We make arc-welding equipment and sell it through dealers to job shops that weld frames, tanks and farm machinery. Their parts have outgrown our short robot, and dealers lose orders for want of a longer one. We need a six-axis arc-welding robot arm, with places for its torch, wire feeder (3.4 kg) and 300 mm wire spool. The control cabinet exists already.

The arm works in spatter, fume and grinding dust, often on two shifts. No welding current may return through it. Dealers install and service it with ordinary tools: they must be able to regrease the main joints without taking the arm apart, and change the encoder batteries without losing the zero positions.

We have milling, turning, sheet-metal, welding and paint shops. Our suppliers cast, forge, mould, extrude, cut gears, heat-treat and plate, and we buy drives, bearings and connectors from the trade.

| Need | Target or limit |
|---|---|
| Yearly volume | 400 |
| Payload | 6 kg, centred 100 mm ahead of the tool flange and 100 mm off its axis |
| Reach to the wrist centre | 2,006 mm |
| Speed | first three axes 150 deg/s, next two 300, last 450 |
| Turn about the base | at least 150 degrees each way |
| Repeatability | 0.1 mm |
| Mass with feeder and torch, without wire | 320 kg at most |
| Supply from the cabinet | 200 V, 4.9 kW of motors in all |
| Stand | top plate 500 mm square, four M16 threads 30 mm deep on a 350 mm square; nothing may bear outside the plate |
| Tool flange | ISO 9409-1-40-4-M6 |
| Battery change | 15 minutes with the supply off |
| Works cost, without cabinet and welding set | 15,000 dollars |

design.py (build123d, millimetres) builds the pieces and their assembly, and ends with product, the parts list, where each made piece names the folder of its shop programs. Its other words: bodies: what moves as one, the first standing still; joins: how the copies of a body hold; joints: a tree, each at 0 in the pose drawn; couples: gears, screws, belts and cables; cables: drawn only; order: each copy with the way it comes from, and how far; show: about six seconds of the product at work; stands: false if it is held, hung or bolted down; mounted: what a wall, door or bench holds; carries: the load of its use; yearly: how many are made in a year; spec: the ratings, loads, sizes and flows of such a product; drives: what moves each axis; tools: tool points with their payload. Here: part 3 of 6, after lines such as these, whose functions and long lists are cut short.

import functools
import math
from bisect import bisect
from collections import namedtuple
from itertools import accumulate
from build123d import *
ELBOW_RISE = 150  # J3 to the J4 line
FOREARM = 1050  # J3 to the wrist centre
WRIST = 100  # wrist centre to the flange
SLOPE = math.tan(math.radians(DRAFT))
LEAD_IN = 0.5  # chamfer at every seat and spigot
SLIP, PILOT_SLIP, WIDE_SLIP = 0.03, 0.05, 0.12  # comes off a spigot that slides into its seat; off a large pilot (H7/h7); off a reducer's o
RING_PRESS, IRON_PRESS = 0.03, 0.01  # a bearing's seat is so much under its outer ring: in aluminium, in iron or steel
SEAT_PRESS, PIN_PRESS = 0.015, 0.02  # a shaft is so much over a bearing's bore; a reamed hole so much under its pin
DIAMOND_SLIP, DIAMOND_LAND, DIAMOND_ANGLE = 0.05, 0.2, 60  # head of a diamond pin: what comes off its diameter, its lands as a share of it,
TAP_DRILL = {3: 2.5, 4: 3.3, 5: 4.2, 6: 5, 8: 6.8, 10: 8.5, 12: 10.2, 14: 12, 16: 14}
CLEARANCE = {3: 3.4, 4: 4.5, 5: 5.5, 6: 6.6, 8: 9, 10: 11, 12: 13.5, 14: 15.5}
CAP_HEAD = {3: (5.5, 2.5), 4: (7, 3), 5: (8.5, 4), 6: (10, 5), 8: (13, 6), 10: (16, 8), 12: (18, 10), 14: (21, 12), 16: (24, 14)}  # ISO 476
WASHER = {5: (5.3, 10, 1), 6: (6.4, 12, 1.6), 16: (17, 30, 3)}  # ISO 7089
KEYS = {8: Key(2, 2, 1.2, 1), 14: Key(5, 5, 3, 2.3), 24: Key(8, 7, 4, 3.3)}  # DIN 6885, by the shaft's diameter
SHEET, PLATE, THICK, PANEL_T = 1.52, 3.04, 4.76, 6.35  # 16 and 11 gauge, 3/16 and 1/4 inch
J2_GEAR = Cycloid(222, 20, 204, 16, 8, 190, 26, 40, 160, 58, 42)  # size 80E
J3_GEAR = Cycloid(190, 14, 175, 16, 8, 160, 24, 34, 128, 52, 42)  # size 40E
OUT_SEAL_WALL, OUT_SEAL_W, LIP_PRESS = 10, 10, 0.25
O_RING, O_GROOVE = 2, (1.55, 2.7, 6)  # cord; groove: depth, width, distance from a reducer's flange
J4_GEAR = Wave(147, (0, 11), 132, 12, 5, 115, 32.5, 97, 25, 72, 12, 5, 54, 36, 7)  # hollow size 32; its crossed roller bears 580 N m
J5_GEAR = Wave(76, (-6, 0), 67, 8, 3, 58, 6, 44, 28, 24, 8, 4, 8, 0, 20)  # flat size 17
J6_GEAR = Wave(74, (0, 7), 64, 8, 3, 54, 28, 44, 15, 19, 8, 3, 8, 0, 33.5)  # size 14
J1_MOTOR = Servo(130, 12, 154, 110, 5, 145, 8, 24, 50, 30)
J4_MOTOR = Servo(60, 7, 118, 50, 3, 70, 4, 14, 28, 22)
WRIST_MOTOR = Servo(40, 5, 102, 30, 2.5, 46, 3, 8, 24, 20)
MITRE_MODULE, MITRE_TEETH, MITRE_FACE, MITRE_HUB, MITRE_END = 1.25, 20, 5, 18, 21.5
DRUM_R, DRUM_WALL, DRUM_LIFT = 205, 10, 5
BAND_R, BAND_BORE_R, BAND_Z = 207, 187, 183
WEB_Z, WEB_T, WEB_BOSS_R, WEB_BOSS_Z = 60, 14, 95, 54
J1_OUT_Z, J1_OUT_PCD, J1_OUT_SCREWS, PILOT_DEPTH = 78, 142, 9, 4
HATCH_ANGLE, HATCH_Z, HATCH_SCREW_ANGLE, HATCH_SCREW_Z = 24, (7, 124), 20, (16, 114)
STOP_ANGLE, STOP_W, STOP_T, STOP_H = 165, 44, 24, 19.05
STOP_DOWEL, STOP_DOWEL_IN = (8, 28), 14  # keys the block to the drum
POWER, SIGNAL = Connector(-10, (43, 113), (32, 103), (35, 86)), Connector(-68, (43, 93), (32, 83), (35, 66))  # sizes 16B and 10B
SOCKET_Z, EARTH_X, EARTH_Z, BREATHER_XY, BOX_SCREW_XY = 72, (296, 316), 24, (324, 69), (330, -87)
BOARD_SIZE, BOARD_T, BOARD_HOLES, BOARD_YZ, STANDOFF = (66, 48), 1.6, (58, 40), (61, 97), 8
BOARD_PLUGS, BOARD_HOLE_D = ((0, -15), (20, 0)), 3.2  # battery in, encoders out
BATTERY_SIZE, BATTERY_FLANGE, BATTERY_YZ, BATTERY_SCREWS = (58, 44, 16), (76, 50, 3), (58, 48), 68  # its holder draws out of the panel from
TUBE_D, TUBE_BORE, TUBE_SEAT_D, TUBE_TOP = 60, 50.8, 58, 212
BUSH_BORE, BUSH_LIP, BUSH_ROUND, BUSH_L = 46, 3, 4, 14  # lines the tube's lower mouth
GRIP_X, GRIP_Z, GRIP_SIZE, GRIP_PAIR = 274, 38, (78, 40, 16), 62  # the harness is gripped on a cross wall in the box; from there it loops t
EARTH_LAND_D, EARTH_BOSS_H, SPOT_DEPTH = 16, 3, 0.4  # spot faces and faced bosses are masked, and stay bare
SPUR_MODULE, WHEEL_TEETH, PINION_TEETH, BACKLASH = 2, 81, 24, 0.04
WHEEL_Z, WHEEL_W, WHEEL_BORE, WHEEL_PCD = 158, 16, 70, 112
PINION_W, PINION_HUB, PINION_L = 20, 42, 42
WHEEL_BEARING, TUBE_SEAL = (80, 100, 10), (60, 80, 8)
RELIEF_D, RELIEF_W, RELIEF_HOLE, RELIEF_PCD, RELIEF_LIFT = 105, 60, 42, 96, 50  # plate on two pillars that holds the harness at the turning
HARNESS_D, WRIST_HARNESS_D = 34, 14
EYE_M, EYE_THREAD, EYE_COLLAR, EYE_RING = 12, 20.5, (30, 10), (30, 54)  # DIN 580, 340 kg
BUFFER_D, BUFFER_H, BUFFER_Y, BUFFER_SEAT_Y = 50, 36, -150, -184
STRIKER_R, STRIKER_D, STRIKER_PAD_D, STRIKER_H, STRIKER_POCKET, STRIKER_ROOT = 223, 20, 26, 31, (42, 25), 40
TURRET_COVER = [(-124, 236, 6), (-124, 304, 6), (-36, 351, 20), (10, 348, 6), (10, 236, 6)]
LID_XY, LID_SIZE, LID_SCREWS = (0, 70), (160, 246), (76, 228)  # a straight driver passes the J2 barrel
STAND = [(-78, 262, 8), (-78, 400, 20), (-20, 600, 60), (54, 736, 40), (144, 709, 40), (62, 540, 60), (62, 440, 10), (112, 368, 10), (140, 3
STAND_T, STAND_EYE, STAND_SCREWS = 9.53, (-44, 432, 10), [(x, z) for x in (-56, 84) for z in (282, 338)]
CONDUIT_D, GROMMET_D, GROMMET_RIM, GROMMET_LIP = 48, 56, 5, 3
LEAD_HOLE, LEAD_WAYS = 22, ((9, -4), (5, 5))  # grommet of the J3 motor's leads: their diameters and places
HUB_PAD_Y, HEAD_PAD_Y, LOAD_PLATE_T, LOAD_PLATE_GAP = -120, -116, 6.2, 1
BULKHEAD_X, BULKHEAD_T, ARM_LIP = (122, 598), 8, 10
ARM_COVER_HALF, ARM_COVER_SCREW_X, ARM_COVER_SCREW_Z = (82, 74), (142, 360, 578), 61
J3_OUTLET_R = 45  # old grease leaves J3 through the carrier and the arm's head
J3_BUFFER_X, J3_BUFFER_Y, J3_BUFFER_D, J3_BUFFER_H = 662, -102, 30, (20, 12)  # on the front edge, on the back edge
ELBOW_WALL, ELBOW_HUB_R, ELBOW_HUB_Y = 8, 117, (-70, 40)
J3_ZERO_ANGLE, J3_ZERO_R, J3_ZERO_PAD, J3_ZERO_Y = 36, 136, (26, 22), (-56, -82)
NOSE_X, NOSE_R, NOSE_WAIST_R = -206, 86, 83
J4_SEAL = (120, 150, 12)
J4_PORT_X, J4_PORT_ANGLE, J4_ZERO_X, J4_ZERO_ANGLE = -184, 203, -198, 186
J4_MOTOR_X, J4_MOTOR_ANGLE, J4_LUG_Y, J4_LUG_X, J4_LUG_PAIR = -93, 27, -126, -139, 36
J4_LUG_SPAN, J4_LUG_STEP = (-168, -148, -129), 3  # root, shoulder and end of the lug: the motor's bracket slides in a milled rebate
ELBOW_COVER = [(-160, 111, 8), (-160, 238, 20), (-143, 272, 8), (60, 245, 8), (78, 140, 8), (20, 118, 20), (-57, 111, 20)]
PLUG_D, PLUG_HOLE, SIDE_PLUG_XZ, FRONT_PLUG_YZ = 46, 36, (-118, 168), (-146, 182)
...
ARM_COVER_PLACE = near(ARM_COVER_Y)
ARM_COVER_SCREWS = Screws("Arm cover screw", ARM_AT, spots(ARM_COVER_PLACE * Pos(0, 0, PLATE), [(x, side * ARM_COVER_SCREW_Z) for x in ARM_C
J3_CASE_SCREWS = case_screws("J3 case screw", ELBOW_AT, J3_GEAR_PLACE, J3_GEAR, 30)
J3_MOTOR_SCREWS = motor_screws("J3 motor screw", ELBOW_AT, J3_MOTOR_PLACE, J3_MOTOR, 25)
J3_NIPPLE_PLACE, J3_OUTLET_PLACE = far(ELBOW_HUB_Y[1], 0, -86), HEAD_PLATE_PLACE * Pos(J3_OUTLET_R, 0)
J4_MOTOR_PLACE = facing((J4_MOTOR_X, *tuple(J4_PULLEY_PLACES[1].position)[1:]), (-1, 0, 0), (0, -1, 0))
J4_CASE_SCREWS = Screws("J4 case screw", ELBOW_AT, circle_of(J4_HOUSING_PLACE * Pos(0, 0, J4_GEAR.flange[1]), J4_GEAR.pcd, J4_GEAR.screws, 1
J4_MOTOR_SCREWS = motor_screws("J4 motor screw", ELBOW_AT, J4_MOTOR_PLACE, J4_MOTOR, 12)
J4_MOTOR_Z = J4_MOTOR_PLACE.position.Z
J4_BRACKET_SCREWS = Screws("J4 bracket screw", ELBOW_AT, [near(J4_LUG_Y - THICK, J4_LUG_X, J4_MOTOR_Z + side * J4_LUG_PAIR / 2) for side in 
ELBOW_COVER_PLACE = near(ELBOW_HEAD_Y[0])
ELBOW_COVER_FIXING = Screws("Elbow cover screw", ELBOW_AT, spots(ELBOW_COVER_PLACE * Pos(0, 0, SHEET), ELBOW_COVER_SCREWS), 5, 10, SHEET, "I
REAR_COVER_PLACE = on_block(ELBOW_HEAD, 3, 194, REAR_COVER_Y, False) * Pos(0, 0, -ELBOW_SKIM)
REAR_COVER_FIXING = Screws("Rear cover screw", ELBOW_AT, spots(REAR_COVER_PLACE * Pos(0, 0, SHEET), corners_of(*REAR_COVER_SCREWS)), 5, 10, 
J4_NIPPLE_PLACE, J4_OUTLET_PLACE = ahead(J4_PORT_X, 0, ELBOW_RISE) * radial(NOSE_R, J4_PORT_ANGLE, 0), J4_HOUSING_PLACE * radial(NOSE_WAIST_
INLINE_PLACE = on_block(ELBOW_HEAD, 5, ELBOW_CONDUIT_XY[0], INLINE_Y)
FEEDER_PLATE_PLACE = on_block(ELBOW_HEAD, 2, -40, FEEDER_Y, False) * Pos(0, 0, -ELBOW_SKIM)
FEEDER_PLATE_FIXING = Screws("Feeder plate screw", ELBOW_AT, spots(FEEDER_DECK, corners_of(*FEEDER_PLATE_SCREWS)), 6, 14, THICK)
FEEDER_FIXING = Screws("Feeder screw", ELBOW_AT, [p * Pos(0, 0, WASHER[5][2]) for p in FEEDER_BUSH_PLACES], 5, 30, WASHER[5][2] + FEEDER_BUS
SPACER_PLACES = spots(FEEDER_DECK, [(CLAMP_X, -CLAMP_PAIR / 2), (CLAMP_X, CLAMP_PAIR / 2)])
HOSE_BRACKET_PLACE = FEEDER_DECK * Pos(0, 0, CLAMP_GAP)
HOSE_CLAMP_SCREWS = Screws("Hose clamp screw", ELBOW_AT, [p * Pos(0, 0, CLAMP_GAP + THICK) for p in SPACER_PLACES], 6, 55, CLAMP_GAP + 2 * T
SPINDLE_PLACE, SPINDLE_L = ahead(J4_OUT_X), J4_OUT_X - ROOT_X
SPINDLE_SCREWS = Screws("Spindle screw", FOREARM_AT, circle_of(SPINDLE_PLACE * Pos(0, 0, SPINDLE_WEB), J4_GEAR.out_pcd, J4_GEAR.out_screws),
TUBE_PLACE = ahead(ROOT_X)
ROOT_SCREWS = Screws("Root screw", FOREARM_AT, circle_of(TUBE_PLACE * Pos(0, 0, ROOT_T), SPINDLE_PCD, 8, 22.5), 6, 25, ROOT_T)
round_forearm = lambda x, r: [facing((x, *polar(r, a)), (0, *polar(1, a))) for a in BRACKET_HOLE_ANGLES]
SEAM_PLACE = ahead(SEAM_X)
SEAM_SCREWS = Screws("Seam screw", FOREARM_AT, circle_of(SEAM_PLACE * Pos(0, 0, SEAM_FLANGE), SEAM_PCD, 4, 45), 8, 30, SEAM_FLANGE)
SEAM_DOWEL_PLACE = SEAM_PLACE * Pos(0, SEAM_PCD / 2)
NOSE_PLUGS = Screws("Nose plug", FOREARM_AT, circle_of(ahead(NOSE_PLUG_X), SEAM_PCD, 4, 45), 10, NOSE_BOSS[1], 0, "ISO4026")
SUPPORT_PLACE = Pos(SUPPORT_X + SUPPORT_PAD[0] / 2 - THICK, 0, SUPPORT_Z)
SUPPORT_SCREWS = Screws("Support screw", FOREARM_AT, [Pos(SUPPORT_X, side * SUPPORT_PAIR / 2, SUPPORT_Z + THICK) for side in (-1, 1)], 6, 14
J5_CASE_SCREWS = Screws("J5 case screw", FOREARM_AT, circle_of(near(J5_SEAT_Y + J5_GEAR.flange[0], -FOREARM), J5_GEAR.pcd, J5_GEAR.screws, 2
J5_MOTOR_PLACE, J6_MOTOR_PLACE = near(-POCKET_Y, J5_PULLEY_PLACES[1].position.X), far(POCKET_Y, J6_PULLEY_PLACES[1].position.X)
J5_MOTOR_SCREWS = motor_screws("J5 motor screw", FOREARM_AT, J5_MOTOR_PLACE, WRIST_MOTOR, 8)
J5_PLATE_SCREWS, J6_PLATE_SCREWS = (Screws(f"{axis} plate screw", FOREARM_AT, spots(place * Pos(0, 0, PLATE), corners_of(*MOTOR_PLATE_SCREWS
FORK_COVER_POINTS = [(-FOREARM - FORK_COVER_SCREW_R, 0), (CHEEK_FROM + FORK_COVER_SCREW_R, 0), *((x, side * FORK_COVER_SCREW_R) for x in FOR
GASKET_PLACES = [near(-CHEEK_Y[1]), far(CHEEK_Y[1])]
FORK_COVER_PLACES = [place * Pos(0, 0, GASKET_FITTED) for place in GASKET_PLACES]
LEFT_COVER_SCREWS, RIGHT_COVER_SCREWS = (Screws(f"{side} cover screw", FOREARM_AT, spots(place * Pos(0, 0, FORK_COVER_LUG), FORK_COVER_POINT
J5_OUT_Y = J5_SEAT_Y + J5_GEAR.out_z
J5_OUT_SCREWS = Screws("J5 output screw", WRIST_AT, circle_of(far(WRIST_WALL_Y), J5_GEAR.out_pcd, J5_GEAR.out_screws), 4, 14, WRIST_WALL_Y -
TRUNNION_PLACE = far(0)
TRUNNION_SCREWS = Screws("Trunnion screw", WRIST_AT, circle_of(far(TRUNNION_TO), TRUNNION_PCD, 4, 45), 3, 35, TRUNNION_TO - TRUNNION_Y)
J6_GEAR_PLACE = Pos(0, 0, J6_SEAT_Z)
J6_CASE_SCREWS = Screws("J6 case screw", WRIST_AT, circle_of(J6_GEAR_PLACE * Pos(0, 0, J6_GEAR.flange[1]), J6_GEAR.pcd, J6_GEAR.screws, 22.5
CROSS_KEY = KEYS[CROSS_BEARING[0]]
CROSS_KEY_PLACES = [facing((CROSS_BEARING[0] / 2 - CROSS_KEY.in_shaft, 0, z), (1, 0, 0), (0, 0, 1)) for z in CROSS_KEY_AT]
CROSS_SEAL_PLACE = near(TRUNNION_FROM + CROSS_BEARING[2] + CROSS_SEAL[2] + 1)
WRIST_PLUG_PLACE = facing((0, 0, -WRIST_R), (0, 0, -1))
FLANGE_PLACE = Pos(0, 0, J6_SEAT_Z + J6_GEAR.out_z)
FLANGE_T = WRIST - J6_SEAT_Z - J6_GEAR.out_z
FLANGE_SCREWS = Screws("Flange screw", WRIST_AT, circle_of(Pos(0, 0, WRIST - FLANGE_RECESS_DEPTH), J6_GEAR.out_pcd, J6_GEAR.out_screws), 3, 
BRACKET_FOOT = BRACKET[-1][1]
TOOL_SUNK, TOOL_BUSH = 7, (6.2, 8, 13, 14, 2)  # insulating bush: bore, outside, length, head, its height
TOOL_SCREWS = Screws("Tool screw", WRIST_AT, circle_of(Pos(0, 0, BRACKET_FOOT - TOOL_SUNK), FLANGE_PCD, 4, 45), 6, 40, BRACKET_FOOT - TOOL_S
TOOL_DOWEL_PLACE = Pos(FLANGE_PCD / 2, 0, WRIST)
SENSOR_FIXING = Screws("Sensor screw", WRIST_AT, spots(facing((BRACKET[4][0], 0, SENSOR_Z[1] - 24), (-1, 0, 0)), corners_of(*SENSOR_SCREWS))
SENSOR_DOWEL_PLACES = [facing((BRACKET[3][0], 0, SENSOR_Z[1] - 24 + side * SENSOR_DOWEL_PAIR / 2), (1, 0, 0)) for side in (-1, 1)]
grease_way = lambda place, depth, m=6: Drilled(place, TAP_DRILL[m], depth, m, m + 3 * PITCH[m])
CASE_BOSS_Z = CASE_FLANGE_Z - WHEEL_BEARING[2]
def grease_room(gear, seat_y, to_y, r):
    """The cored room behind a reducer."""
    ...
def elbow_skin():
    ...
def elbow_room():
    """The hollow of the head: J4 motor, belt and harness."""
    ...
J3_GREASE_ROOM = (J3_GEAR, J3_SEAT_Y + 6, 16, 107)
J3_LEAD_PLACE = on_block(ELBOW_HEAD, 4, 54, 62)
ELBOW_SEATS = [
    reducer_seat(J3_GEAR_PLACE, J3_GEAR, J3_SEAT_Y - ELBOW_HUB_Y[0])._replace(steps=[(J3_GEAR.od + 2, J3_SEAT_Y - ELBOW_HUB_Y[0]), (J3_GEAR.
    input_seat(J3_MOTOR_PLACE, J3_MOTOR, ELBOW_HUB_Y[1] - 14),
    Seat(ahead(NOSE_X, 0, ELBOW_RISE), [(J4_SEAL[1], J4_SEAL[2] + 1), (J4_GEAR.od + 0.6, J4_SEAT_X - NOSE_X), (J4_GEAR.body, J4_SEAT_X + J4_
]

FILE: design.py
ELBOW_HOLES = [
    *J3_CASE_SCREWS.threads(),
    *J3_MOTOR_SCREWS.threads(),
    *J4_CASE_SCREWS.threads(),
    *J4_BRACKET_SCREWS.threads(),
    *right_through(ELBOW_COVER_FIXING.threads() + REAR_COVER_FIXING.threads() + FEEDER_PLATE_FIXING.threads() + FEEDER_FIXING.threads(), ELBOW_WALL + 2),
    grease_way(J3_NIPPLE_PLACE, ELBOW_HUB_Y[1] - 14),
    grease_way(J4_NIPPLE_PLACE, NOSE_R - J4_GEAR.od / 2 + 1),
    grease_way(J4_OUTLET_PLACE, NOSE_WAIST_R - J4_GEAR.body / 2 + 1),
    Drilled(INLINE_PLACE, INLINE_HOLE, ELBOW_WALL + 2),
    zero_hole(near(J3_ZERO_Y[0]) * radial(J3_ZERO_R + J3_ZERO_Y[0] * SLOPE, J3_ZERO_ANGLE, 0)),
    zero_hole(ahead(J4_ZERO_X, 0, ELBOW_RISE) * radial(NOSE_R, J4_ZERO_ANGLE, 0)),
    Drilled(J3_LEAD_PLACE, LEAD_HOLE, ELBOW_WALL + 3),
]
REAR_LAND = (REAR_COVER_SIZE[0] + 44, 400, 0, -19)
J4_REBATE_PLACE, J4_REBATE_W = near(J4_LUG_Y, J4_LUG_SPAN[1], J4_MOTOR_Z), J4_LUG_SPAN[2] - J4_LUG_SPAN[1] + 1


def make_elbow():
    with BuildPart() as elbow:
        add(elbow_skin())
        add(elbow_room(), mode=Mode.SUBTRACT)
        add(grease_room(*J3_GREASE_ROOM), mode=Mode.SUBTRACT)
        split(bisect_by=Plane(FEEDER_PLATE_PLACE), keep=Keep.BOTTOM)
        add(prism(oblong(*REAR_LAND), REAR_COVER_PLACE, 10), mode=Mode.SUBTRACT)
        add(prism(oblong(J4_REBATE_W, J4_LUG_PAIR + 22, 0, J4_REBATE_W / 2), J4_REBATE_PLACE, J4_LUG_STEP + 1), mode=Mode.SUBTRACT)
        machine(ELBOW_SEATS, ELBOW_HOLES)
    return elbow.part


# ================================================================ forearm
TUBE_L = ROOT_X - SEAM_X
TUBE_OUTSIDE = [(ROOT_R, 0), (ROOT_R, 12, 4), (TUBE_R + 0.5, 24, 30), (TUBE_R, 44, 200), (SEAM_R + 0.3, TUBE_L - 50, 200), (SEAM_R + 0.3, TUBE_L)]
TUBE_INSIDE = [(TUBE_R - TUBE_WALL - 4, ROOT_T + ROOT_FACE_DEPTH), (TUBE_R - TUBE_WALL, 44, 20), (SEAM_R - TUBE_WALL, TUBE_L - 50, 20), (SEAM_R - TUBE_WALL, TUBE_L - SEAM_WALL, 3)]
TUBE_SPIGOT_L, TUBE_MOUTH = 5, 46
TUBE_SEAT = Seat(Pos(0, 0, TUBE_L), [(SEAM_PILOT[0], SEAM_SOCKET), (RELIEF_HOLE, SEAM_WALL + 1)])
TUBE_LINES = [(ROOT_X - x, r) for x, r in zip(TUBE_LINE_X, (TUBE_R, TUBE_OUTSIDE[-1][0]))]  # place along the tube, and its radius there
TUBE_HOLES = [
    *(Drilled(TUBE_PLACE.inverse() * p * under(-ROOT_T), CLEARANCE[ROOT_SCREWS.m], ROOT_T + 1) for p in ROOT_SCREWS.places),
    *(Drilled(p, ROOT_ACCESS_D, SEAM_WALL + 4) for p in circle_of(TUBE_SEAT.place, SPINDLE_PCD, 8, 22.5)),
    *right_through(SEAM_SCREWS.threads(TUBE_PLACE), SEAM_WALL),
    Drilled(TUBE_PLACE.inverse() * SEAM_DOWEL_PLACE, DOWEL_D - PIN_PRESS, DOWEL_L / 2 + 3, reamed=True),
    *right_through(tapped([TUBE_PLACE.inverse() * p for p in round_forearm(BRACKET_HOLE_X[0], TUBE_OUTSIDE[-1][0])], 6, 8), TUBE_WALL + 0.5),
    *right_through(tapped([radial(TUBE_R + 0.5, angle, TUBE_HOLE_Z) for angle in TUBE_HOLE_ANGLES], 5, 8), TUBE_WALL + 3),
    zero_hole(radial(ROOT_R, J4_ZERO_ANGLE, ROOT_T / 2 - 1)),
]


def make_forearm_tube():
    spigot, (width, depth) = (SPINDLE_RECESS - SLIP) / 2, TUBE_LINE
    with BuildPart() as tube:
        with BuildSketch(Plane.XZ):
            root = [(TUBE_MOUTH / 2, ROOT_T + ROOT_FACE_DEPTH), (TUBE_MOUTH / 2, -TUBE_SPIGOT_L), (spigot - LEAD_IN, -TUBE_SPIGOT_L), (spigot, LEAD_IN - TUBE_SPIGOT_L), (spigot, 0)]
            add(outline([*root, *TUBE_OUTSIDE, (0, TUBE_L), (0, TUBE_L - SEAM_WALL), *TUBE_INSIDE[::-1]]))
            for z, r in TUBE_LINES:
                with Locations((r, z)):
                    Rectangle(2 * depth, width, mode=Mode.SUBTRACT)
        revolve()
        add(ring(0, ROOT_FACE_D, ROOT_T, ROOT_T + ROOT_FACE_DEPTH), mode=Mode.SUBTRACT)
        machine([TUBE_SEAT], TUBE_HOLES)
    return tube.part


def stadium(r, x0=-FOREARM, x1=CHEEK_FROM):
    with BuildSketch() as sketch:
        SlotCenterPoint(((x0 + x1) / 2, 0), (x1, 0), 2 * r)
    return sketch.face()

@functools.cache
def fork_skin():
    with BuildPart() as cheeks:
        add(prism(stadium(CHEEK_R), near(CHEEK_Y[1]), 2 * CHEEK_Y[1]))
        gap = [(CHEEK_Y[0] + abs(z) * SLOPE, z) for z in (-60, 0, 60)]
        add(prism(outline(gap + [(-y, z) for y, z in gap[::-1]]), facing((-FOREARM - 150, 0, 0), (1, 0, 0)), 280), mode=Mode.SUBTRACT)
    body = fork_loft(FORK_ROWS, FORK_NOSE)
    with BuildPart() as fork:
        add(body)
        add(cheeks.part)
        extrude(Pos(0, 0, SUPPORT_Z) * oblong(*SUPPORT_PAD, 6, SUPPORT_X), amount=20, dir=(0, 0, -1), taper=-5)
        pilot, length = (SEAM_PILOT[0] - PILOT_SLIP) / 2, SEAM_PILOT[1]
        add(turned([(0, 0), (pilot, 0), (pilot, LEAD_IN - length), (pilot - LEAD_IN, -length), (0, -length)], SEAM_PLACE))
    return fork.solid()


@functools.cache
def fork_room():
    """The hollow for the two wrist motors, with a window in each side."""
    body = fork_loft(FORK_ROOM_ROWS, FORK_NOSE - 6)
    with BuildPart() as room:
        add(body)
        add(prism(oblong(*MOTOR_WINDOW[1:], 6, MOTOR_WINDOW[0]), near(CHEEK_Y[1] + 1), 2 * CHEEK_Y[1] + 2))
        for place in NOSE_PLUGS.places:
            boss = stadium(NOSE_BOSS[0] / 2, 0, math.copysign(NOSE_BOSS_RUN, place.position.Y))
            add(prism(boss, place * Pos(0, 0, -NOSE_BOSS[1]), 2 * NOSE_BOSS[1]), mode=Mode.SUBTRACT)
    return room.solid()


FORK_SEATS = [
    Seat(near(-CHEEK_Y[1], -FOREARM), [(J5_GEAR.od + 1, CHEEK_Y[1] + J5_SEAT_Y), (J5_GEAR.body, CHEEK_Y[1] - CHEEK_Y[0] + 1)]),
    Seat(far(CHEEK_Y[1], -FOREARM), [(J5_GEAR.od + 1, CHEEK_Y[1] - POCKET_Y), (J5_BEARING[1] - RING_PRESS, CHEEK_Y[1] - J5_BEARING_Y), (J5_BEARING[1] - 4, CHEEK_Y[1] - CHEEK_Y[0] + 1)]),
]
SEAM_END = SEAM_PLACE * under(-SEAM_PILOT[1])
SEAM_SEAT = Seat(SEAM_END, [(SEAM_BORE, SEAM_PILOT[1] + SEAM_FLANGE + 4)])
SEAM_HOLES = [Drilled(p * Pos(0, 0, -SEAM_FLANGE) * under(0), CLEARANCE[SEAM_SCREWS.m], SEAM_FLANGE + 4) for p in SEAM_SCREWS.places]
SEAM_DOWEL_HOLE = Drilled(SEAM_DOWEL_PLACE * under(0), DOWEL_D, SEAM_FLANGE + 4, reamed=True)
FORK_HOLES = [
    *right_through(tapped([p * Pos(0, 0, 7) for p in NOSE_PLUGS.places], NOSE_PLUGS.m, 7), NOSE_BOSS[1] + 7),
    *tapped([p for p in round_forearm(BRACKET_HOLE_X[1], SEAM_R) if abs(p.position.Z) < 20], 6, 12),
    *right_through(J5_CASE_SCREWS.threads(), -J5_SEAT_Y - CHEEK_Y[0]),
    *right_through(J5_PLATE_SCREWS.threads() + J6_PLATE_SCREWS.threads(), 12),
    *LEFT_COVER_SCREWS.threads(),
    *RIGHT_COVER_SCREWS.threads(),
    *right_through(SUPPORT_SCREWS.threads(), 11),
    zero_hole(Pos(-FOREARM, J5_ZERO_Y[0], CHEEK_R)),
]


def belt_pocket():
    return oblong(FOREARM + CHEEK_FROM + 2, 2 * POCKET_HALF, 10, (CHEEK_FROM - FOREARM) / 2 + 1)


def make_fork():
    with BuildPart() as fork:
        add(fork_skin())
        add(fork_room(), mode=Mode.SUBTRACT)
        for place in GASKET_PLACES:
            add(prism(belt_pocket(), place, POCKET_Y - CHEEK_Y[1]), mode=Mode.SUBTRACT)
        add(ring(0, SEAM_FACE_D, SEAM_FLANGE, SEAM_FLANGE + 4, SEAM_PLACE), mode=Mode.SUBTRACT)  # the seam screws' heads bear here
        machine([*FORK_SEATS, SEAM_SEAT], [*SEAM_HOLES, SEAM_DOWEL_HOLE, *FORK_HOLES])
    return fork.part


def cover_mouth():
    return stadium(FORK_COVER_R - FORK_COVER_WALL - 0.5)


def cover_hollow():
    """It leaves an even wall, and a boss round each screw."""
    with BuildPart() as hollow:
        extrude(cover_mouth(), amount=FORK_COVER_H - FORK_COVER_WALL, taper=FORK_COVER_DRAFT)
        fillet(hollow.faces().sort_by(Axis.Z)[-1].edges(), FORK_COVER_EDGE - FORK_COVER_WALL)
        with Locations(*FORK_COVER_POINTS):
            Cone(FORK_COVER_BOSS, FORK_COVER_BOSS + 1, FORK_COVER_H, align=UP, mode=Mode.SUBTRACT)
    return hollow.solid()


@functools.cache
def fork_cover_skin():
    with BuildPart() as cover:
        extrude(stadium(FORK_COVER_R), amount=FORK_COVER_H, taper=FORK_COVER_DRAFT)
        fillet(cover.faces().sort_by(Axis.Z)[-1].edges(), FORK_COVER_EDGE)
    return cover.solid()


FORK_COVER_HOLES = [h._replace(depth=FORK_COVER_H + 1) for h in LEFT_COVER_SCREWS.through(FORK_COVER_PLACES[0], FORK_COVER_H - FORK_COVER_LUG)]


def make_fork_cover():
    with BuildPart() as cover:
        add(fork_cover_skin())
        add(cover_hollow(), mode=Mode.SUBTRACT)
        machine(holes=FORK_COVER_HOLES)
    return cover.part


# ================================================================ wrist body
@functools.cache
def wrist_skin():
    with BuildPart() as wrist:
        add(block(disc(WRIST_R), -WRIST_HALF, WRIST_HALF, 4))
        add(turned([(0, 0), (WRIST_NECK_R, 0), (WRIST_NECK_R, J6_SEAT_Z - 18, 4), (WRIST_COLLAR_R, J6_SEAT_Z - 14, 3), (WRIST_COLLAR_R, J6_SEAT_Z, 3), (0, J6_SEAT_Z)]))
    return wrist.solid()


WRIST_SEATS = [
    Seat(near(-WRIST_HALF), [(J5_GEAR.body + 2, WRIST_HALF + J5_OUT_Y)]),
    Seat(far(WRIST_HALF), [(J5_BEARING[0] + 1, WRIST_HALF - TRUNNION_Y), (WRIST_BORE, WRIST_HALF - WRIST_WALL_Y)]),
    Seat(J6_GEAR_PLACE, [(J6_GEAR.body, J6_GEAR.back + 1), (WRIST_BORE - 2, J6_SEAT_Z - 3)]),
]
WRIST_PILOT_HOLE = Drilled(far(WRIST_WALL_Y), J5_PILOT[0] - PIN_PRESS, WRIST_WALL_Y - J5_OUT_Y + 1, reamed=True)
WRIST_HOLES = [
    grease_way(WRIST_PLUG_PLACE, WRIST_R - WRIST_BORE / 2 + 2),
    zero_hole(facing((WRIST_R - J5_ZERO_Y[1] * SLOPE, J5_ZERO_Y[1], 0), (1, 0, 0))),
    zero_hole(radial(WRIST_COLLAR_R, 90, J6_ZERO_Z[0])),
]


def make_wrist_body():
    with BuildPart() as wrist:
        add(wrist_skin())
        machine(WRIST_SEATS, [*J5_OUT_SCREWS.through(), *TRUNNION_SCREWS.threads(), *J6_CASE_SCREWS.threads(), WRIST_PILOT_HOLE, *WRIST_HOLES])
    return wrist.part


# ================================================================ turned and hobbed pieces
def gear_outline(teeth):
    """Involute teeth of 20 degrees with the hob's root fillet; the first tooth lies on +x."""
    pitch = SPUR_MODULE * teeth / 2
    base, tip, root = pitch * math.cos(math.radians(20)), pitch + SPUR_MODULE, pitch - 1.25 * SPUR_MODULE
    involute = lambda r: math.tan(math.acos(base / r)) - math.acos(base / r)
    half = lambda r: math.degrees((math.pi * SPUR_MODULE / 2 - BACKLASH) / (2 * pitch) + involute(pitch) - involute(max(r, base)))
    foot = max(base, root + 0.3 * SPUR_MODULE)
    flank = [(r, half(r)) for r in (foot, (foot + tip) / 2, tip)]
    toe = (root, min(half(foot) + math.degrees(0.2 * SPUR_MODULE / root), 170 / teeth))
    edges = []
    for k in range(teeth):
        at = lambda point, side, k=k: Vector(*polar(point[0], k * 360 / teeth + side * point[1]))
        edges += [Edge.make_line(at(toe, -1), at(flank[0], -1)), Edge.make_three_point_arc(*(at(p, -1) for p in flank)), Edge.make_line(at(flank[2], -1), at(flank[2], 1))]
        edges += [Edge.make_three_point_arc(*(at(p, 1) for p in flank[::-1])), Edge.make_line(at(flank[0], 1), at(toe, 1)), Edge.make_line(at(toe, 1), at(toe, -1, k + 1))]
    return Face(Wire(edges))


WHEEL_SHOULDER = CASE_BOSS_Z - WHEEL_Z
WHEEL_SEAT_R = (WHEEL_BEARING[0] + SEAT_PRESS) / 2
WHEEL_HUB = [(WHEEL_SEAT_R + 3, WHEEL_W), (WHEEL_SEAT_R + 3, WHEEL_SHOULDER), (WHEEL_SEAT_R, WHEEL_SHOULDER), (WHEEL_SEAT_R, WHEEL_SHOULDER + WHEEL_BEARING[2] - LEAD_IN), (WHEEL_SEAT_R - LEAD_IN, WHEEL_SHOULDER + WHEEL_BEARING[2])]
WHEEL_HOLES = WHEEL_SCREWS.through(WHEEL_PLACE, WHEEL_SUNK)


def make_centre_wheel():
    with BuildPart() as wheel:
        extrude(gear_outline(WHEEL_TEETH), amount=WHEEL_W, dir=(0, 0, 1))
        add(turned([(0, WHEEL_W), *WHEEL_HUB, (0, WHEEL_HUB[-1][1])]))
        machine([Seat(under(0), [(WHEEL_BORE, WHEEL_HUB[-1][1] + 1)])], WHEEL_HOLES)
    return wheel.part


PINION_KEY = KEYS[J1_MOTOR.shaft]
KEYWAY_TO = J1_MOTOR.shaft / 2 + PINION_KEY.in_hub
PINION_HOLES = [Drilled(facing((PINION_HUB / 2, 0, PINION_SET_PLACE.position.Z), (1, 0, 0)), TAP_DRILL[6], PINION_HUB / 2 - 5, 6, PINION_HUB / 2 - KEYWAY_TO + 2)]


def make_j1_pinion():
    with BuildPart() as pinion:
        extrude(gear_outline(PINION_TEETH), amount=PINION_W, dir=(0, 0, 1))
        add(turned([(0, PINION_W), (PINION_HUB / 2, PINION_W), (PINION_HUB / 2, PINION_L - LEAD_IN), (PINION_HUB / 2 - LEAD_IN, PINION_L), (0, PINION_L)]))
        with Locations((KEYWAY_TO / 2, 0, PINION_L / 2)):
            Box(KEYWAY_TO, PINION_KEY.w, PINION_L, mode=Mode.SUBTRACT)
        machine([Seat(Pos(0, 0, PINION_L), [(J1_MOTOR.shaft, PINION_L + 1)])], PINION_HOLES)
    return pinion.part


def stepped(*steps, start=0):
    """The outside of a turned piece from (diameter, to z), with a chamfer at each free corner."""
    points, z0 = [], start
    for k, (d, z1) in enumerate(steps):
        r, before, after = d / 2, steps[k - 1][0] if k else 0, steps[k + 1][0] if k + 1 < len(steps) else 0
        points += [(r - LEAD_IN, z0), (r, z0 + LEAD_IN)] if d > before else [(r, z0)]
        points += [(r, z1 - LEAD_IN), (r - LEAD_IN, z1)] if d > after else [(r, z1)]
        z0 = z1
    return points


def lathe_piece(outside, seats=(), holes=()):
    with BuildPart() as piece:
        with BuildSketch(Plane.XZ):
            add(outline([(0, outside[0][1]), *outside, (0, outside[-1][1])]))
        revolve()
        machine(seats, holes)
    return piece.part


PRESS = 0.06  # interference of a pressed tube
CABLE_TUBE_L = TUBE_TOP - WEB_BOSS_Z
CABLE_TUBE = stepped((TUBE_SEAT_D + PRESS, J1_OUT_Z - WEB_BOSS_Z), (TUBE_D, CABLE_TUBE_L))


def make_cable_tube():
    return lathe_piece(CABLE_TUBE, holes=[Drilled(Pos(0, 0, CABLE_TUBE_L), TUBE_BORE, CABLE_TUBE_L + 1)])


STOP_PIN = stepped((STRIKER_D + 2 * PIN_PRESS, STRIKER_L))


def make_stop_pin():
    return lathe_piece(STOP_PIN)


SPINDLE_PILOT = 2
SPINDLE = stepped((J4_SEAL[0], SPINDLE_L), start=-SPINDLE_PILOT)
SPINDLE_SEATS = [Seat(Pos(0, 0, SPINDLE_L), [(SPINDLE_RECESS, SPINDLE_L - SPINDLE_WEB), (LINER_SEAT_D, SPINDLE_L + 1)]), Seat(under(-SPINDLE_PILOT), [(J4_GEAR.out_d, SPINDLE_PILOT)])]
SPINDLE_HOLES = [*SPINDLE_SCREWS.through(SPINDLE_PLACE), *ROOT_SCREWS.threads(SPINDLE_PLACE)]


def make_j4_spindle():
    return lathe_piece(SPINDLE, SPINDLE_SEATS, SPINDLE_HOLES)


LINER = stepped((LINER_D, 0), (LINER_SEAT_D + PRESS + 0.03, SPINDLE_WEB), (LINER_COLLAR, SPINDLE_L - TUBE_SPIGOT_L - 0.5), start=-LINER_TAIL)  # the forearm tube shuts its collar in
LINER_L = LINER[-1][1] + LINER_TAIL


def make_j4_liner():
    return lathe_piece(LINER, holes=[Drilled(Pos(0, 0, LINER[-1][1]), LINER_BORE, LINER_L + 1)])


TRUNNION = stepped((WRIST_BORE - SLIP, TRUNNION_Y), (J5_BEARING[0] - J5_SLIDE, J5_BEARING_Y + J5_BEARING[2] + J5_FLOAT), (TRUNNION_COLLAR, TRUNNION_TO), start=TRUNNION_FROM)
TRUNNION_RING, TRUNNION_RING_AT = WRIST_BORE - 2 * O_GROOVE[0], (TRUNNION_FROM + TRUNNION_Y) / 2
CROSS_SEAT_D = CROSS_BEARING[1] - IRON_PRESS
TRUNNION_SEATS = [
    Seat(Pos(0, 0, TRUNNION_TO), [(CROSS_SEAT_D, CROSS_BEARING[2]), (CROSS_SEAL[1] - 2, TRUNNION_TO - TRUNNION_FROM - CROSS_BEARING[2])]),
    Seat(under(TRUNNION_FROM), [(CROSS_SEAT_D, CROSS_BEARING[2]), (CROSS_SEAL[1], CROSS_SEAL_PLACE.position.Y - TRUNNION_FROM)]),
]
TRUNNION_HOLES = TRUNNION_SCREWS.through(TRUNNION_PLACE)


def make_trunnion():
    with BuildPart() as trunnion:
        add(lathe_piece(TRUNNION, TRUNNION_SEATS, TRUNNION_HOLES))
        add(ring(TRUNNION_RING, WRIST_BORE + 1, -O_GROOVE[1] / 2, O_GROOVE[1] / 2, Pos(0, 0, TRUNNION_RING_AT)), mode=Mode.SUBTRACT)
    return trunnion.part


MITRE_FROM = MITRE_MODULE * MITRE_TEETH / 2 - MITRE_FACE * math.sqrt(0.5)
SHAFT_END = -J5_SEAT_Y - J5_GEAR.flange[0] + J5_GEAR.tail
CROSS_SHAFT = stepped((CROSS_BEARING[0], TRUNNION_FROM + CROSS_BEARING[2]), (CROSS_SEAL[0], TRUNNION_TO - CROSS_BEARING[2]), (CROSS_BEARING[0], SHAFT_END), start=8)


def key_outline(width=CROSS_KEY.w, length=CROSS_KEY_L):
    return stadium(width / 2, (width - length) / 2, (length - width) / 2)


def make_cross_shaft():
    with BuildPart() as shaft:
        add(lathe_piece(CROSS_SHAFT))
        for place in CROSS_KEY_PLACES:
            add(prism(key_outline(), place, CROSS_KEY.h), mode=Mode.SUBTRACT)
    return shaft.part


# ================================================================ flange and torch mount
FLANGE = stepped((FLANGE_SPIGOT[0] - SLIP, 0), (FLANGE_D - SLIP, FLANGE_T), start=-FLANGE_SPIGOT[1])
FLANGE_SEATS = [Seat(Pos(0, 0, FLANGE_T), [(FLANGE_RECESS, FLANGE_RECESS_DEPTH)])]
FLANGE_HOLES = [
    *FLANGE_SCREWS.through(FLANGE_PLACE),
    *tapped(circle_of(Pos(0, 0, FLANGE_T), FLANGE_PCD, 4, 45), 6, FLANGE_T + 2),
    Drilled(FLANGE_PLACE.inverse() * TOOL_DOWEL_PLACE, FLANGE_DOWEL, FLANGE_T + 1, reamed=True),
    zero_hole(FLANGE_PLACE.inverse() * radial(FLANGE_D / 2, 90, J6_ZERO_Z[1])),
]


def make_tool_flange():
    return lathe_piece(FLANGE, FLANGE_SEATS, FLANGE_HOLES)


INSULATOR_PLACE = Pos(0, 0, WRIST)
INSULATOR = stepped((FLANGE_RECESS - SLIP, 0), (INSULATOR_D, INSULATOR_T), (FLANGE_RECESS - SLIP, INSULATOR_T + INSULATOR_PILOT), start=-INSULATOR_PILOT)
INSULATOR_HOLES = [*(Drilled(p, CLEARANCE[6], INSULATOR_T + 1) for p in circle_of(Pos(0, 0, INSULATOR_T), FLANGE_PCD, 4, 45)), Drilled(Pos(FLANGE_PCD / 2, 0, INSULATOR_T), FLANGE_DOWEL + 0.1, INSULATOR_T + 1)]


def make_insulator():
    return lathe_piece(INSULATOR, holes=INSULATOR_HOLES)


BRACKET_BUSH_HOLES = [h._replace(d=TOOL_BUSH[1], depth=BRACKET_FOOT - BRACKET[0][1] + 1, sink=TOOL_BUSH[3] + 0.5, sink_depth=TOOL_SUNK + WASHER[6][2] + TOOL_BUSH[4]) for h in TOOL_SCREWS.through(sunk=TOOL_SUNK)]
BRACKET_PILOT = Seat(under(BRACKET[0][1]), [(FLANGE_RECESS, INSULATOR_PILOT + 2)])
BRACKET_DOWEL_HOLE = Drilled(under(BRACKET[0][1], FLANGE_PCD / 2), FLANGE_DOWEL + 0.1, 10)
BRACKET_HOLES = [*SENSOR_FIXING.through(), *(Drilled(p, SENSOR_DOWEL[0] - PIN_PRESS, BRACKET[3][0] - BRACKET[4][0] + 1, reamed=True) for p in SENSOR_DOWEL_PLACES)]


def make_torch_bracket():
    with BuildPart() as bracket:
        with BuildSketch(Plane.XZ):
            add(outline(BRACKET))
        extrude(amount=BRACKET_W / 2, both=True)
        machine([BRACKET_PILOT], [*BRACKET_BUSH_HOLES, BRACKET_DOWEL_HOLE, *BRACKET_HOLES])
    return bracket.part


# ================================================================ laser-cut pieces
def pierced(face, holes=(), windows=()):
    """A flat blank: holes are (x, y, diameter)."""
    with BuildSketch() as blank:
        add(face)
        for x, y, d in holes:
            with Locations((x, y)):
                Circle(d / 2, mode=Mode.SUBTRACT)
        for window in windows:
            add(window, mode=Mode.SUBTRACT)
    return blank.face()


def flat_holes(screws, place):
    return [(round(h.place.position.X, 3), round(h.place.position.Y, 3), h.d) for h in screws.through(place)]


def plate(blank, thickness, holes=()):
    with BuildPart() as piece:
        extrude(blank, amount=thickness, dir=(0, 0, 1))
        machine(holes=holes)
    return piece.part


def panel_blank():
    battery_window = oblong(BATTERY_SIZE[0] + 2, BATTERY_SIZE[1] + 2, 3, BATTERY_YZ[0], BATTERY_YZ[1] - PANEL_Z)
    return pierced(oblong(*PANEL_SIZE, 6), windows=[oblong(*size.cut, 3, size.y, SOCKET_Z - PANEL_Z) for size in (POWER, SIGNAL)] + [battery_window])


PANEL_LAND = Drilled(PANEL_PLACE.inverse() * TERMINAL_PLACE * Pos(0, 0, SPOT_DEPTH), EARTH_LAND_D, SPOT_DEPTH)
PANEL_HOLES = right_through([*SOCKET_FIXING.threads(PANEL_PLACE), *TERMINAL_SCREW.threads(PANEL_PLACE), *BATTERY_FIXING.threads(PANEL_PLACE), *tapped([PANEL_PLACE.inverse() * p for p in STANDOFF_PLACES], 3, 5)], PANEL_T) + PANEL_SCREWS.through(PANEL_PLACE)


def make_connector_panel():
    return plate(panel_blank(), PANEL_T, [PANEL_LAND, *PANEL_HOLES])


def turret_cover_blank():
    return pierced(outline(TURRET_COVER), flat_holes(TURRET_COVER_FIXING, TURRET_COVER_PLACE))


def make_turret_cover():
    return plate(turret_cover_blank(), SHEET)


def lid_blank():
    return pierced(oblong(*LID_SIZE, 9), flat_holes(LID_FIXING, LID_PLACE))


def make_motor_lid():
    return plate(lid_blank(), SHEET)


def arm_cover_blank():
    (x0, x1), (h0, h1) = BULKHEAD_X, ARM_COVER_HALF
    return pierced(outline([(x0, -h0, 6), (x1, -h1, 6), (x1, h1, 6), (x0, h0, 6)]), flat_holes(ARM_COVER_SCREWS, ARM_COVER_PLACE))


def make_arm_cover():
    return plate(arm_cover_blank(), PLATE)


def spot_faces(screws, place):
    return [Drilled(place.inverse() * p * Pos(0, 0, SPOT_DEPTH), CAP_HEAD[screws.m][0] + 2, SPOT_DEPTH) for p in screws.places]


HUB_SPOTS, HEAD_SPOTS = [spot_faces(screws, HUB_PLATE_PLACE) for screws in (HUB_OUTER_SCREWS, HUB_INNER_SCREWS)], [spot_faces(HEAD_SCREWS, HEAD_PLATE_PLACE)]


def hub_plate_blank():
    nipple = (J2_NIPPLE_PLACE.position.X, 0, 16)
    return pierced(disc(J2_GEAR.out_d / 2 - LOAD_PLATE_GAP), [*flat_holes(HUB_OUTER_SCREWS, HUB_PLATE_PLACE), *flat_holes(HUB_INNER_SCREWS, HUB_PLATE_PLACE), nipple])


def make_hub_plate():
    return plate(hub_plate_blank(), LOAD_PLATE_T, sum(HUB_SPOTS, []))


def head_plate_blank():
    return pierced(disc(J3_GEAR.out_d / 2), [*flat_holes(HEAD_SCREWS, HEAD_PLATE_PLACE), (J3_OUTLET_R, 0, 10)])


def make_head_plate():
    return plate(head_plate_blank(), LOAD_PLATE_T, sum(HEAD_SPOTS, []))

def elbow_cover_blank():
    return pierced(outline(ELBOW_COVER), [*flat_holes(ELBOW_COVER_FIXING, ELBOW_COVER_PLACE), (*SIDE_PLUG_XZ, PLUG_HOLE)])


def make_elbow_cover():
    return plate(elbow_cover_blank(), SHEET)


def rear_cover_blank():
    return pierced(oblong(*REAR_COVER_SIZE, 8), flat_holes(REAR_COVER_FIXING, REAR_COVER_PLACE))


def make_rear_cover():
    return plate(rear_cover_blank(), SHEET)


def gasket_blank():
    return pierced(stadium(FORK_COVER_R + 1), [(x, y, CLEARANCE[4]) for x, y in FORK_COVER_POINTS], [stadium(POCKET_HALF + 1)])


def make_fork_gasket():
    return plate(gasket_blank(), GASKET_T)


def motor_plate_blank():
    """Its slots let the motor slide to tighten the belt."""
    slots = [Pos(x, y) * stadium(CLEARANCE[4] / 2, -1.25, 1.25) for x, y in corners_of(*MOTOR_PLATE_SCREWS)]
    return pierced(oblong(MOTOR_PLATE_SIZE[0], MOTOR_PLATE_SIZE[1] + 1, 4), [(0, 0, WRIST_MOTOR.pilot + 0.3)], slots)


MOTOR_PLATE_HOLES = right_through(J5_MOTOR_SCREWS.threads(J5_MOTOR_PLACE))


def make_motor_plate():
    return plate(motor_plate_blank(), PLATE, MOTOR_PLATE_HOLES)


def relief_blank():
    return pierced((disc(RELIEF_D / 2) & oblong(2 * RELIEF_D, RELIEF_W, 0)).face(), [(0, 0, RELIEF_HOLE), *((x, y, CLEARANCE[4]) for x, y in RELIEF_POINTS)])


def make_relief_plate():
    return plate(relief_blank(), PLATE)


def stand_blank():
    return pierced(outline(STAND), [*flat_holes(STAND_FIXING, STAND_PLACE), STAND_EYE])


STAND_HOLES = SPOOL_SCREWS.through(STAND_PLACE)


def make_spool_stand():
    return plate(stand_blank(), STAND_T, STAND_HOLES)


def stop_blank():
    with BuildSketch() as blank:
        add(oblong(STOP_T + 10, STOP_W, 4, BAND_R + (STOP_T - 10) / 2))
        Circle(BAND_R, mode=Mode.SUBTRACT)
    return blank.face()


STOP_HOLES = [*STOP_SCREWS.through(STOP_PLACE), Drilled(STOP_PLACE.inverse() * STOP_DOWEL_PLACE * Rot(180, 0, 0), STOP_DOWEL[0] + 0.03, STOP_DOWEL[1] - STOP_DOWEL_IN + 4, reamed=True)]


def make_j1_stop():
    return plate(stop_blank(), STOP_H, STOP_HOLES)


# ================================================================ bent and rolled pieces
def curved(r, thickness, angle, width, place):
    """A strip bent to inside radius r about the place's z, from its x onward."""
    return place * Solid.revolve(Plane.XZ * oblong(thickness, width, 0, r + thickness / 2), angle, Axis.Z)


HATCH_HOLES = HATCH_SCREWS.through(HATCH_PLACE)


def make_base_hatch():
    with BuildPart() as hatch:
        add(curved(DRUM_R, SHEET, 2 * HATCH_ANGLE, HATCH_Z[1] - HATCH_Z[0], Pos(0, 0, sum(HATCH_Z) / 2) * Rot(0, 0, -HATCH_ANGLE)))
        machine(holes=HATCH_HOLES)
    return hatch.part


BEND_R = THICK


def angle_piece(foot, leg, width, holes=()):
    """A flat foot that ends at x = 0, bent up to a leg whose inner face stands at x = BEND_R."""
    with BuildPart() as piece:
        extrude(foot, amount=THICK, dir=(0, 0, 1))
        add(curved(BEND_R, THICK, 90, width, facing((0, 0, THICK + BEND_R), (0, -1, 0), (0, 0, -1))))
        add(prism(leg, facing((BEND_R + THICK, 0, THICK + BEND_R), (-1, 0, 0), (0, 0, 1)), THICK))
        machine(holes=holes)
    return piece.part


def tab(length, width, radius=5):
    """A leg's blank, from x = 0 to its rounded end."""
    return outline([(0, -width / 2), (length, -width / 2, radius), (length, width / 2, radius), (0, width / 2)])


J4_BRACKET_W = 68
J4_BRACKET_PLACE = facing((J4_MOTOR_X - THICK - BEND_R, J4_LUG_Y - THICK, J4_MOTOR_Z), (0, 1, 0))
J4_BRACKET_HOLES = right_through(J4_MOTOR_SCREWS.threads(J4_BRACKET_PLACE), THICK)


def j4_bracket_blanks():
    """Foot and leg; the foot's slots tighten the belt."""
    slots = [Pos(x, y) * Rot(0, 0, 90) * stadium(d / 2, -4, 4) for x, y, d in flat_holes(J4_BRACKET_SCREWS, J4_BRACKET_PLACE)]
    to_motor = J4_MOTOR_PLACE.position.Y - J4_LUG_Y - BEND_R
    return pierced(tab(J4_LUG_SPAN[1] - J4_BRACKET_PLACE.position.X, J4_BRACKET_W), windows=slots), pierced(tab(to_motor + 32, J4_BRACKET_W), [(to_motor, 0, J4_MOTOR.pilot + 0.3)])


def make_j4_bracket():
    return angle_piece(*j4_bracket_blanks(), J4_BRACKET_W, J4_BRACKET_HOLES)


HOSE_ANGLE_PLACE = HOSE_BRACKET_PLACE * Pos(HOSE_BRACKET[1] - THICK - BEND_R, 0, 0)
HOSE_FITTING_D = 14


def hose_bracket_blanks():
    foot = pierced(tab(HOSE_BRACKET[0] - HOSE_BRACKET[1] + THICK + BEND_R, TONGUE_W), flat_holes(HOSE_CLAMP_SCREWS, HOSE_ANGLE_PLACE))
    return foot, pierced(tab(HOSE_BRACKET[2] - THICK - BEND_R, TONGUE_W), [(HOSE_BRACKET[2] - 18 - THICK - BEND_R, 0, HOSE_FITTING_D + 0.4)])


def make_hose_bracket():
    return angle_piece(*hose_bracket_blanks(), TONGUE_W)


def support_blanks():
    foot = pierced(tab(THICK - SUPPORT_PAD[0], SUPPORT_W), flat_holes(SUPPORT_SCREWS, SUPPORT_PLACE))
    to_eye = SUPPORT_RISE - THICK - BEND_R
    return foot, pierced(tab(to_eye + SUPPORT_W / 2, SUPPORT_W, 28), [(to_eye, 0, SUPPORT_HOLE)])


def make_cable_support():
    return angle_piece(*support_blanks(), SUPPORT_W)


FEEDER_PAD_HOLES = [Drilled(Pos(x, y, FEEDER_PAD_T), FEEDER_BUSH[1] + 0.5, FEEDER_PAD_T + 0.1) for x, y in corners_of(*FEEDER_SCREWS)]


def make_feeder_insulator():
    return plate(oblong(*FEEDER_PAD), FEEDER_PAD_T, FEEDER_PAD_HOLES)


def feeder_plate_blank(extra=0):
    x0, x1, w = FEEDER_PLATE
    half = [(x0, w / 2, 8), (x1 - 40, w / 2, 20), (x1, TONGUE_W / 2, 20), (TONGUE_X + extra, TONGUE_W / 2)]
    return pierced(outline(half + [(c[0], -c[1], *c[2:]) for c in half[::-1]]), flat_holes(FEEDER_PLATE_FIXING, FEEDER_PLATE_PLACE) + flat_holes(FEEDER_FIXING, FEEDER_PLATE_PLACE))


FEEDER_PLATE_HOLES = [Drilled(FEEDER_PLATE_PLACE.inverse() * place, CLEARANCE[6], THICK + 1) for place in SPACER_PLACES]


def make_feeder_plate():
    with BuildPart() as piece:
        extrude(feeder_plate_blank(), amount=THICK, dir=(0, 0, 1))
        add(curved(HOOK_R, THICK, HOOK_ANGLE, TONGUE_W, facing((TONGUE_X, 0, -HOOK_R), (0, 1, 0), (0, 0, 1))))  # the welding bundle bends over this hook
        machine(holes=FEEDER_PLATE_HOLES)
    return piece.part


def make_battery_board():
    return plate(pierced(oblong(*BOARD_SIZE, 0), [(x, y, BOARD_HOLE_D) for x, y in corners_of(*BOARD_HOLES)]), BOARD_T)


# ================================================================ bought: fasteners, bearings and seals
def hexagon(across_flats):
    return outline([polar(across_flats / math.sqrt(3), a) for a in range(0, 360, 60)])


@functools.cache
def make_screw(kind, m, length):
    head, key = CAP_HEAD[m]
    tip = [(0, -length), (m / 2 - 0.4, -length), (m / 2, 0.4 - length)]
    if kind == "ISO7380":
        profile, top, key = [(m / 2, 0), (0.95 * m, 0), (0.95 * m, 0.08 * m), (0.75 * m, 0.36 * m), (0.42 * m, 0.55 * m)], 0.55 * m, 0.6 * m
    elif kind == "ISO10642":
        profile, top, key = [(m / 2, -0.62 * m), (1.12 * m, 0)], 0, 2 * m / 3
    elif kind == "ISO4026":
        profile, top, key = [(m / 2, 0)], 0, m / 2
    else:
        profile, top = [(m / 2, 0), (head / 2, 0), (head / 2, 0.9 * m), (head / 2 - 0.1 * m, m)], m
    with BuildPart() as screw:
        add(turned([*tip, *profile, (0, top)]))
        extrude(Pos(0, 0, top) * hexagon(key), amount=0.4 * m, dir=(0, 0, -1), mode=Mode.SUBTRACT)
    return screw.part


def revolved(profile, holes=()):
    with BuildPart() as piece:
        with BuildSketch(Plane.XZ):
            add(outline(profile))
        revolve()
        machine(holes=holes)
    return piece.part


def make_sleeve(bore, outside, length):
    return revolved([(r, z, 0.4) for r, z in ((bore / 2, 0), (outside / 2, 0), (outside / 2, length), (bore / 2, length))])


def make_shim(bore, outside, thickness):
    return plate(pierced(disc(outside / 2), [(0, 0, bore)]), thickness)


def make_lock_nut():
    with BuildPart() as nut:
        extrude(hexagon(10), amount=5.2, dir=(0, 0, 1))
        add(turned([(0, 5.2), (4.7, 5.2), (4, 7), (0, 7)]))
        add(ring(0, 6, 0, 7), mode=Mode.SUBTRACT)
    return nut.part


def make_dowel(d, length):
    return lathe_piece(stepped((d, length)))


def make_diamond_dowel(d, length):
    """Its lower half is pressed in. Its head bears on two lands and is free along y, which points at the joint's round dowel or pilot."""
    land, slope = DIAMOND_LAND * d / 2, math.tan(math.radians(DIAMOND_ANGLE / 2))
    tip = math.sqrt(((d - DIAMOND_SLIP) / 2) ** 2 - land**2) + land / slope
    with BuildPart() as dowel:
        add(lathe_piece(stepped((d, length / 2), (d - DIAMOND_SLIP, length))))
        with BuildSketch(Plane.XY.offset(length / 2)):
            Circle(d)
            add(outline([(tip, 0), (0, tip * slope), (-tip, 0), (0, -tip * slope)]), mode=Mode.SUBTRACT)
        extrude(amount=length / 2, mode=Mode.SUBTRACT)
    return dowel.part


def make_insulating_bush(bore, outside, length, head, height):
    r = outside / 2 - 0.05
    return revolved([(bore / 2, 0), (head / 2, 0), (head / 2, -height), (r, -height), (r, -height - length), (bore / 2, -height - length)])


def make_key():
    return plate(key_outline(), CROSS_KEY.h)


def make_tube_bush():
    """The cable tube's lower end lies on z = 0."""
    r, seat = BUSH_BORE / 2, TUBE_BORE / 2 + 0.04
    return revolved([(r, -BUSH_LIP, BUSH_ROUND), (TUBE_SEAT_D / 2 + 1, -BUSH_LIP, 1), (TUBE_SEAT_D / 2 + 1, 0), (seat, 0), (seat, BUSH_L - 1), (seat - 1, BUSH_L), (r, BUSH_L, 1)])


def make_inner_ring(bore, outside, width):
    r, wall = bore / 2, (outside - bore) / 2
    return revolved([(r, LEAD_IN), (r + LEAD_IN, 0), (r + 0.32 * wall, 0), (r + 0.32 * wall, 0.25 * width), (r + 0.66 * wall, 0.3 * width), (r + 0.66 * wall, 0.7 * width), (r + 0.32 * wall, 0.75 * width), (r + 0.32 * wall, width), (r + LEAD_IN, width), (r, width - LEAD_IN)])


def make_outer_ring(bore, outside, width):
    r, wall, gap = bore / 2, (outside - bore) / 2, 0.06
    groove = [(r + 0.32 * wall + gap, 0.25 * width - gap), (r + 0.66 * wall + gap, 0.3 * width - gap)]
    shield = [(outside / 2, LEAD_IN), (outside / 2 - LEAD_IN, 0), (r + 0.62 * wall, 0), (r + 0.6 * wall, 0.3), (groove[0][0], 0.3), *groove]
    return revolved([*shield, *[(x, width - z) for x, z in shield[::-1]]])


def make_lip_seal(shaft, outside, width):
    """The air side lies on z = 0."""
    r, o = shaft / 2, outside / 2
    k = min((o - r) / 10, 1)
    inside = [(o - 1.5 * k, width), (o - 1.5 * k, 1.6 * k), (r + 3.5 * k, 1.6 * k), (r + 3.5 * k, 0.8 * width), (r + k, 0.8 * width)]
    return revolved([(o, 0), (o, width - LEAD_IN * k), (o - LEAD_IN * k, width), *inside, (r - LIP_PRESS, 0.65 * width), (r - LIP_PRESS, 0.55 * width), (r + 1.5 * k, 0.3 * width), (r + 1.5 * k, 0)])


def o_ring_bore(gear):
    return gear.pilot - 2 * O_GROOVE[0]


def make_o_ring(bore):
    with BuildPart() as seal:
        Torus((bore + O_RING) / 2, O_RING / 2)
    return seal.part


def make_grommet(bore, hole, wall=BULKHEAD_T, ways=()):
    """The wall's outer face lies on z = 0. It is slit, to go round its cables; the slit is left out"""
    r, groove, lip = bore / 2, hole / 2, hole / 2 + GROMMET_RIM
    holes = [Drilled(Pos(0, y, GROMMET_LIP), d, wall + 2 * GROMMET_LIP + 1) for d, y in ways]
    return revolved([(r, GROMMET_LIP), (lip, GROMMET_LIP, 2), (lip, 0), (groove, 0), (groove, -wall), (lip - 3, -wall), (lip - 4, -wall - GROMMET_LIP), (r, -wall - GROMMET_LIP)], holes)


def make_blanking_plug(wall):
    r = PLUG_HOLE / 2
    return revolved([(0, 4), (PLUG_D / 2 - 6, 3.5, 6), (PLUG_D / 2, 1.5), (PLUG_D / 2, 0), (r, 0), (r, -wall), (r + 1, -wall), (r - 0.5, -wall - 3), (r - 3, -wall - 3), (r - 3, 1), (0, 1)])


BUFFER_STUDS = {BUFFER_D: (10, 18), J3_BUFFER_D: (8, 12)}


def make_buffer(d, height):
    m, length = BUFFER_STUDS[d]
    return revolved([(0, -length), (m / 2, -length), (m / 2, 0), (d / 2, 0), (d / 2, height, d / 8), (0, height)])


def make_grease_nipple():
    with BuildPart() as nipple:
        add(turned([(0, -5.5), (3, -5.5), (3, 0), (2.4, 3), (2.4, 5.5), (3.25, 7), (2.2, 10), (0, 10)]))
        extrude(hexagon(7), amount=3, dir=(0, 0, 1))
    return nipple.part


def make_eye_bolt():
    (collar, height), (inner, outer) = EYE_COLLAR, EYE_RING
    with BuildPart() as bolt:
        add(turned([(0, -EYE_THREAD), (EYE_M / 2, -EYE_THREAD), (EYE_M / 2, 0), (collar / 2, 0), (collar / 2, height / 2), (collar / 4, height), (0, height)]))
        with Locations(Location((0, 0, outer / 2 + 0.5), (0, 90, 0))):
            Torus((inner + outer) / 4, (outer - inner) / 4)
    return bolt.part


def make_breather():
    with BuildPart() as breather:
        add(turned([(0, -8), (6, -8), (6, 4), (8, 4), (8, 20, 4), (0, 20)]))
        extrude(hexagon(17), amount=5, dir=(0, 0, 1))
    return breather.part


def make_harness_grip():
    """It is slit, to go round the harness; the slit is left out"""
    return plate(pierced(oblong(*GRIP_SIZE[:2], 6), [(0, 0, HARNESS_D)]), GRIP_SIZE[2], GRIP_SCREWS.through(GRIP_PLACE))


def make_standoff():
    with BuildPart() as standoff:
        extrude(hexagon(5.5), amount=STANDOFF, dir=(0, 0, 1))
        add(ring(0, 3, -4, 0))
        add(ring(0, 3, STANDOFF - 6, STANDOFF), mode=Mode.SUBTRACT)
    return standoff.part


def make_harness_saddle():
    with BuildPart() as saddle:
        with BuildSketch(Plane.YZ):
            with Locations((0, CLAMP_BORE / 2)):
                Circle(CLAMP_BORE / 2 + 2)
            Rectangle(CLAMP_BORE + 4, CLAMP_BORE)
            Rectangle(CLAMP_SCREWS + 12, 2 * CLAMP_FOOT)
            with Locations((0, CLAMP_BORE / 2)):
                Circle(CLAMP_BORE / 2, mode=Mode.SUBTRACT)
            Rectangle(CLAMP_BORE, CLAMP_BORE, mode=Mode.SUBTRACT)
        extrude(amount=7, both=True)
        split(bisect_by=Plane.XY)
        machine(holes=[Drilled(Pos(*p), CLEARANCE[5], CLAMP_FOOT + 1) for p in CLAMP_POINTS])
    return saddle.part
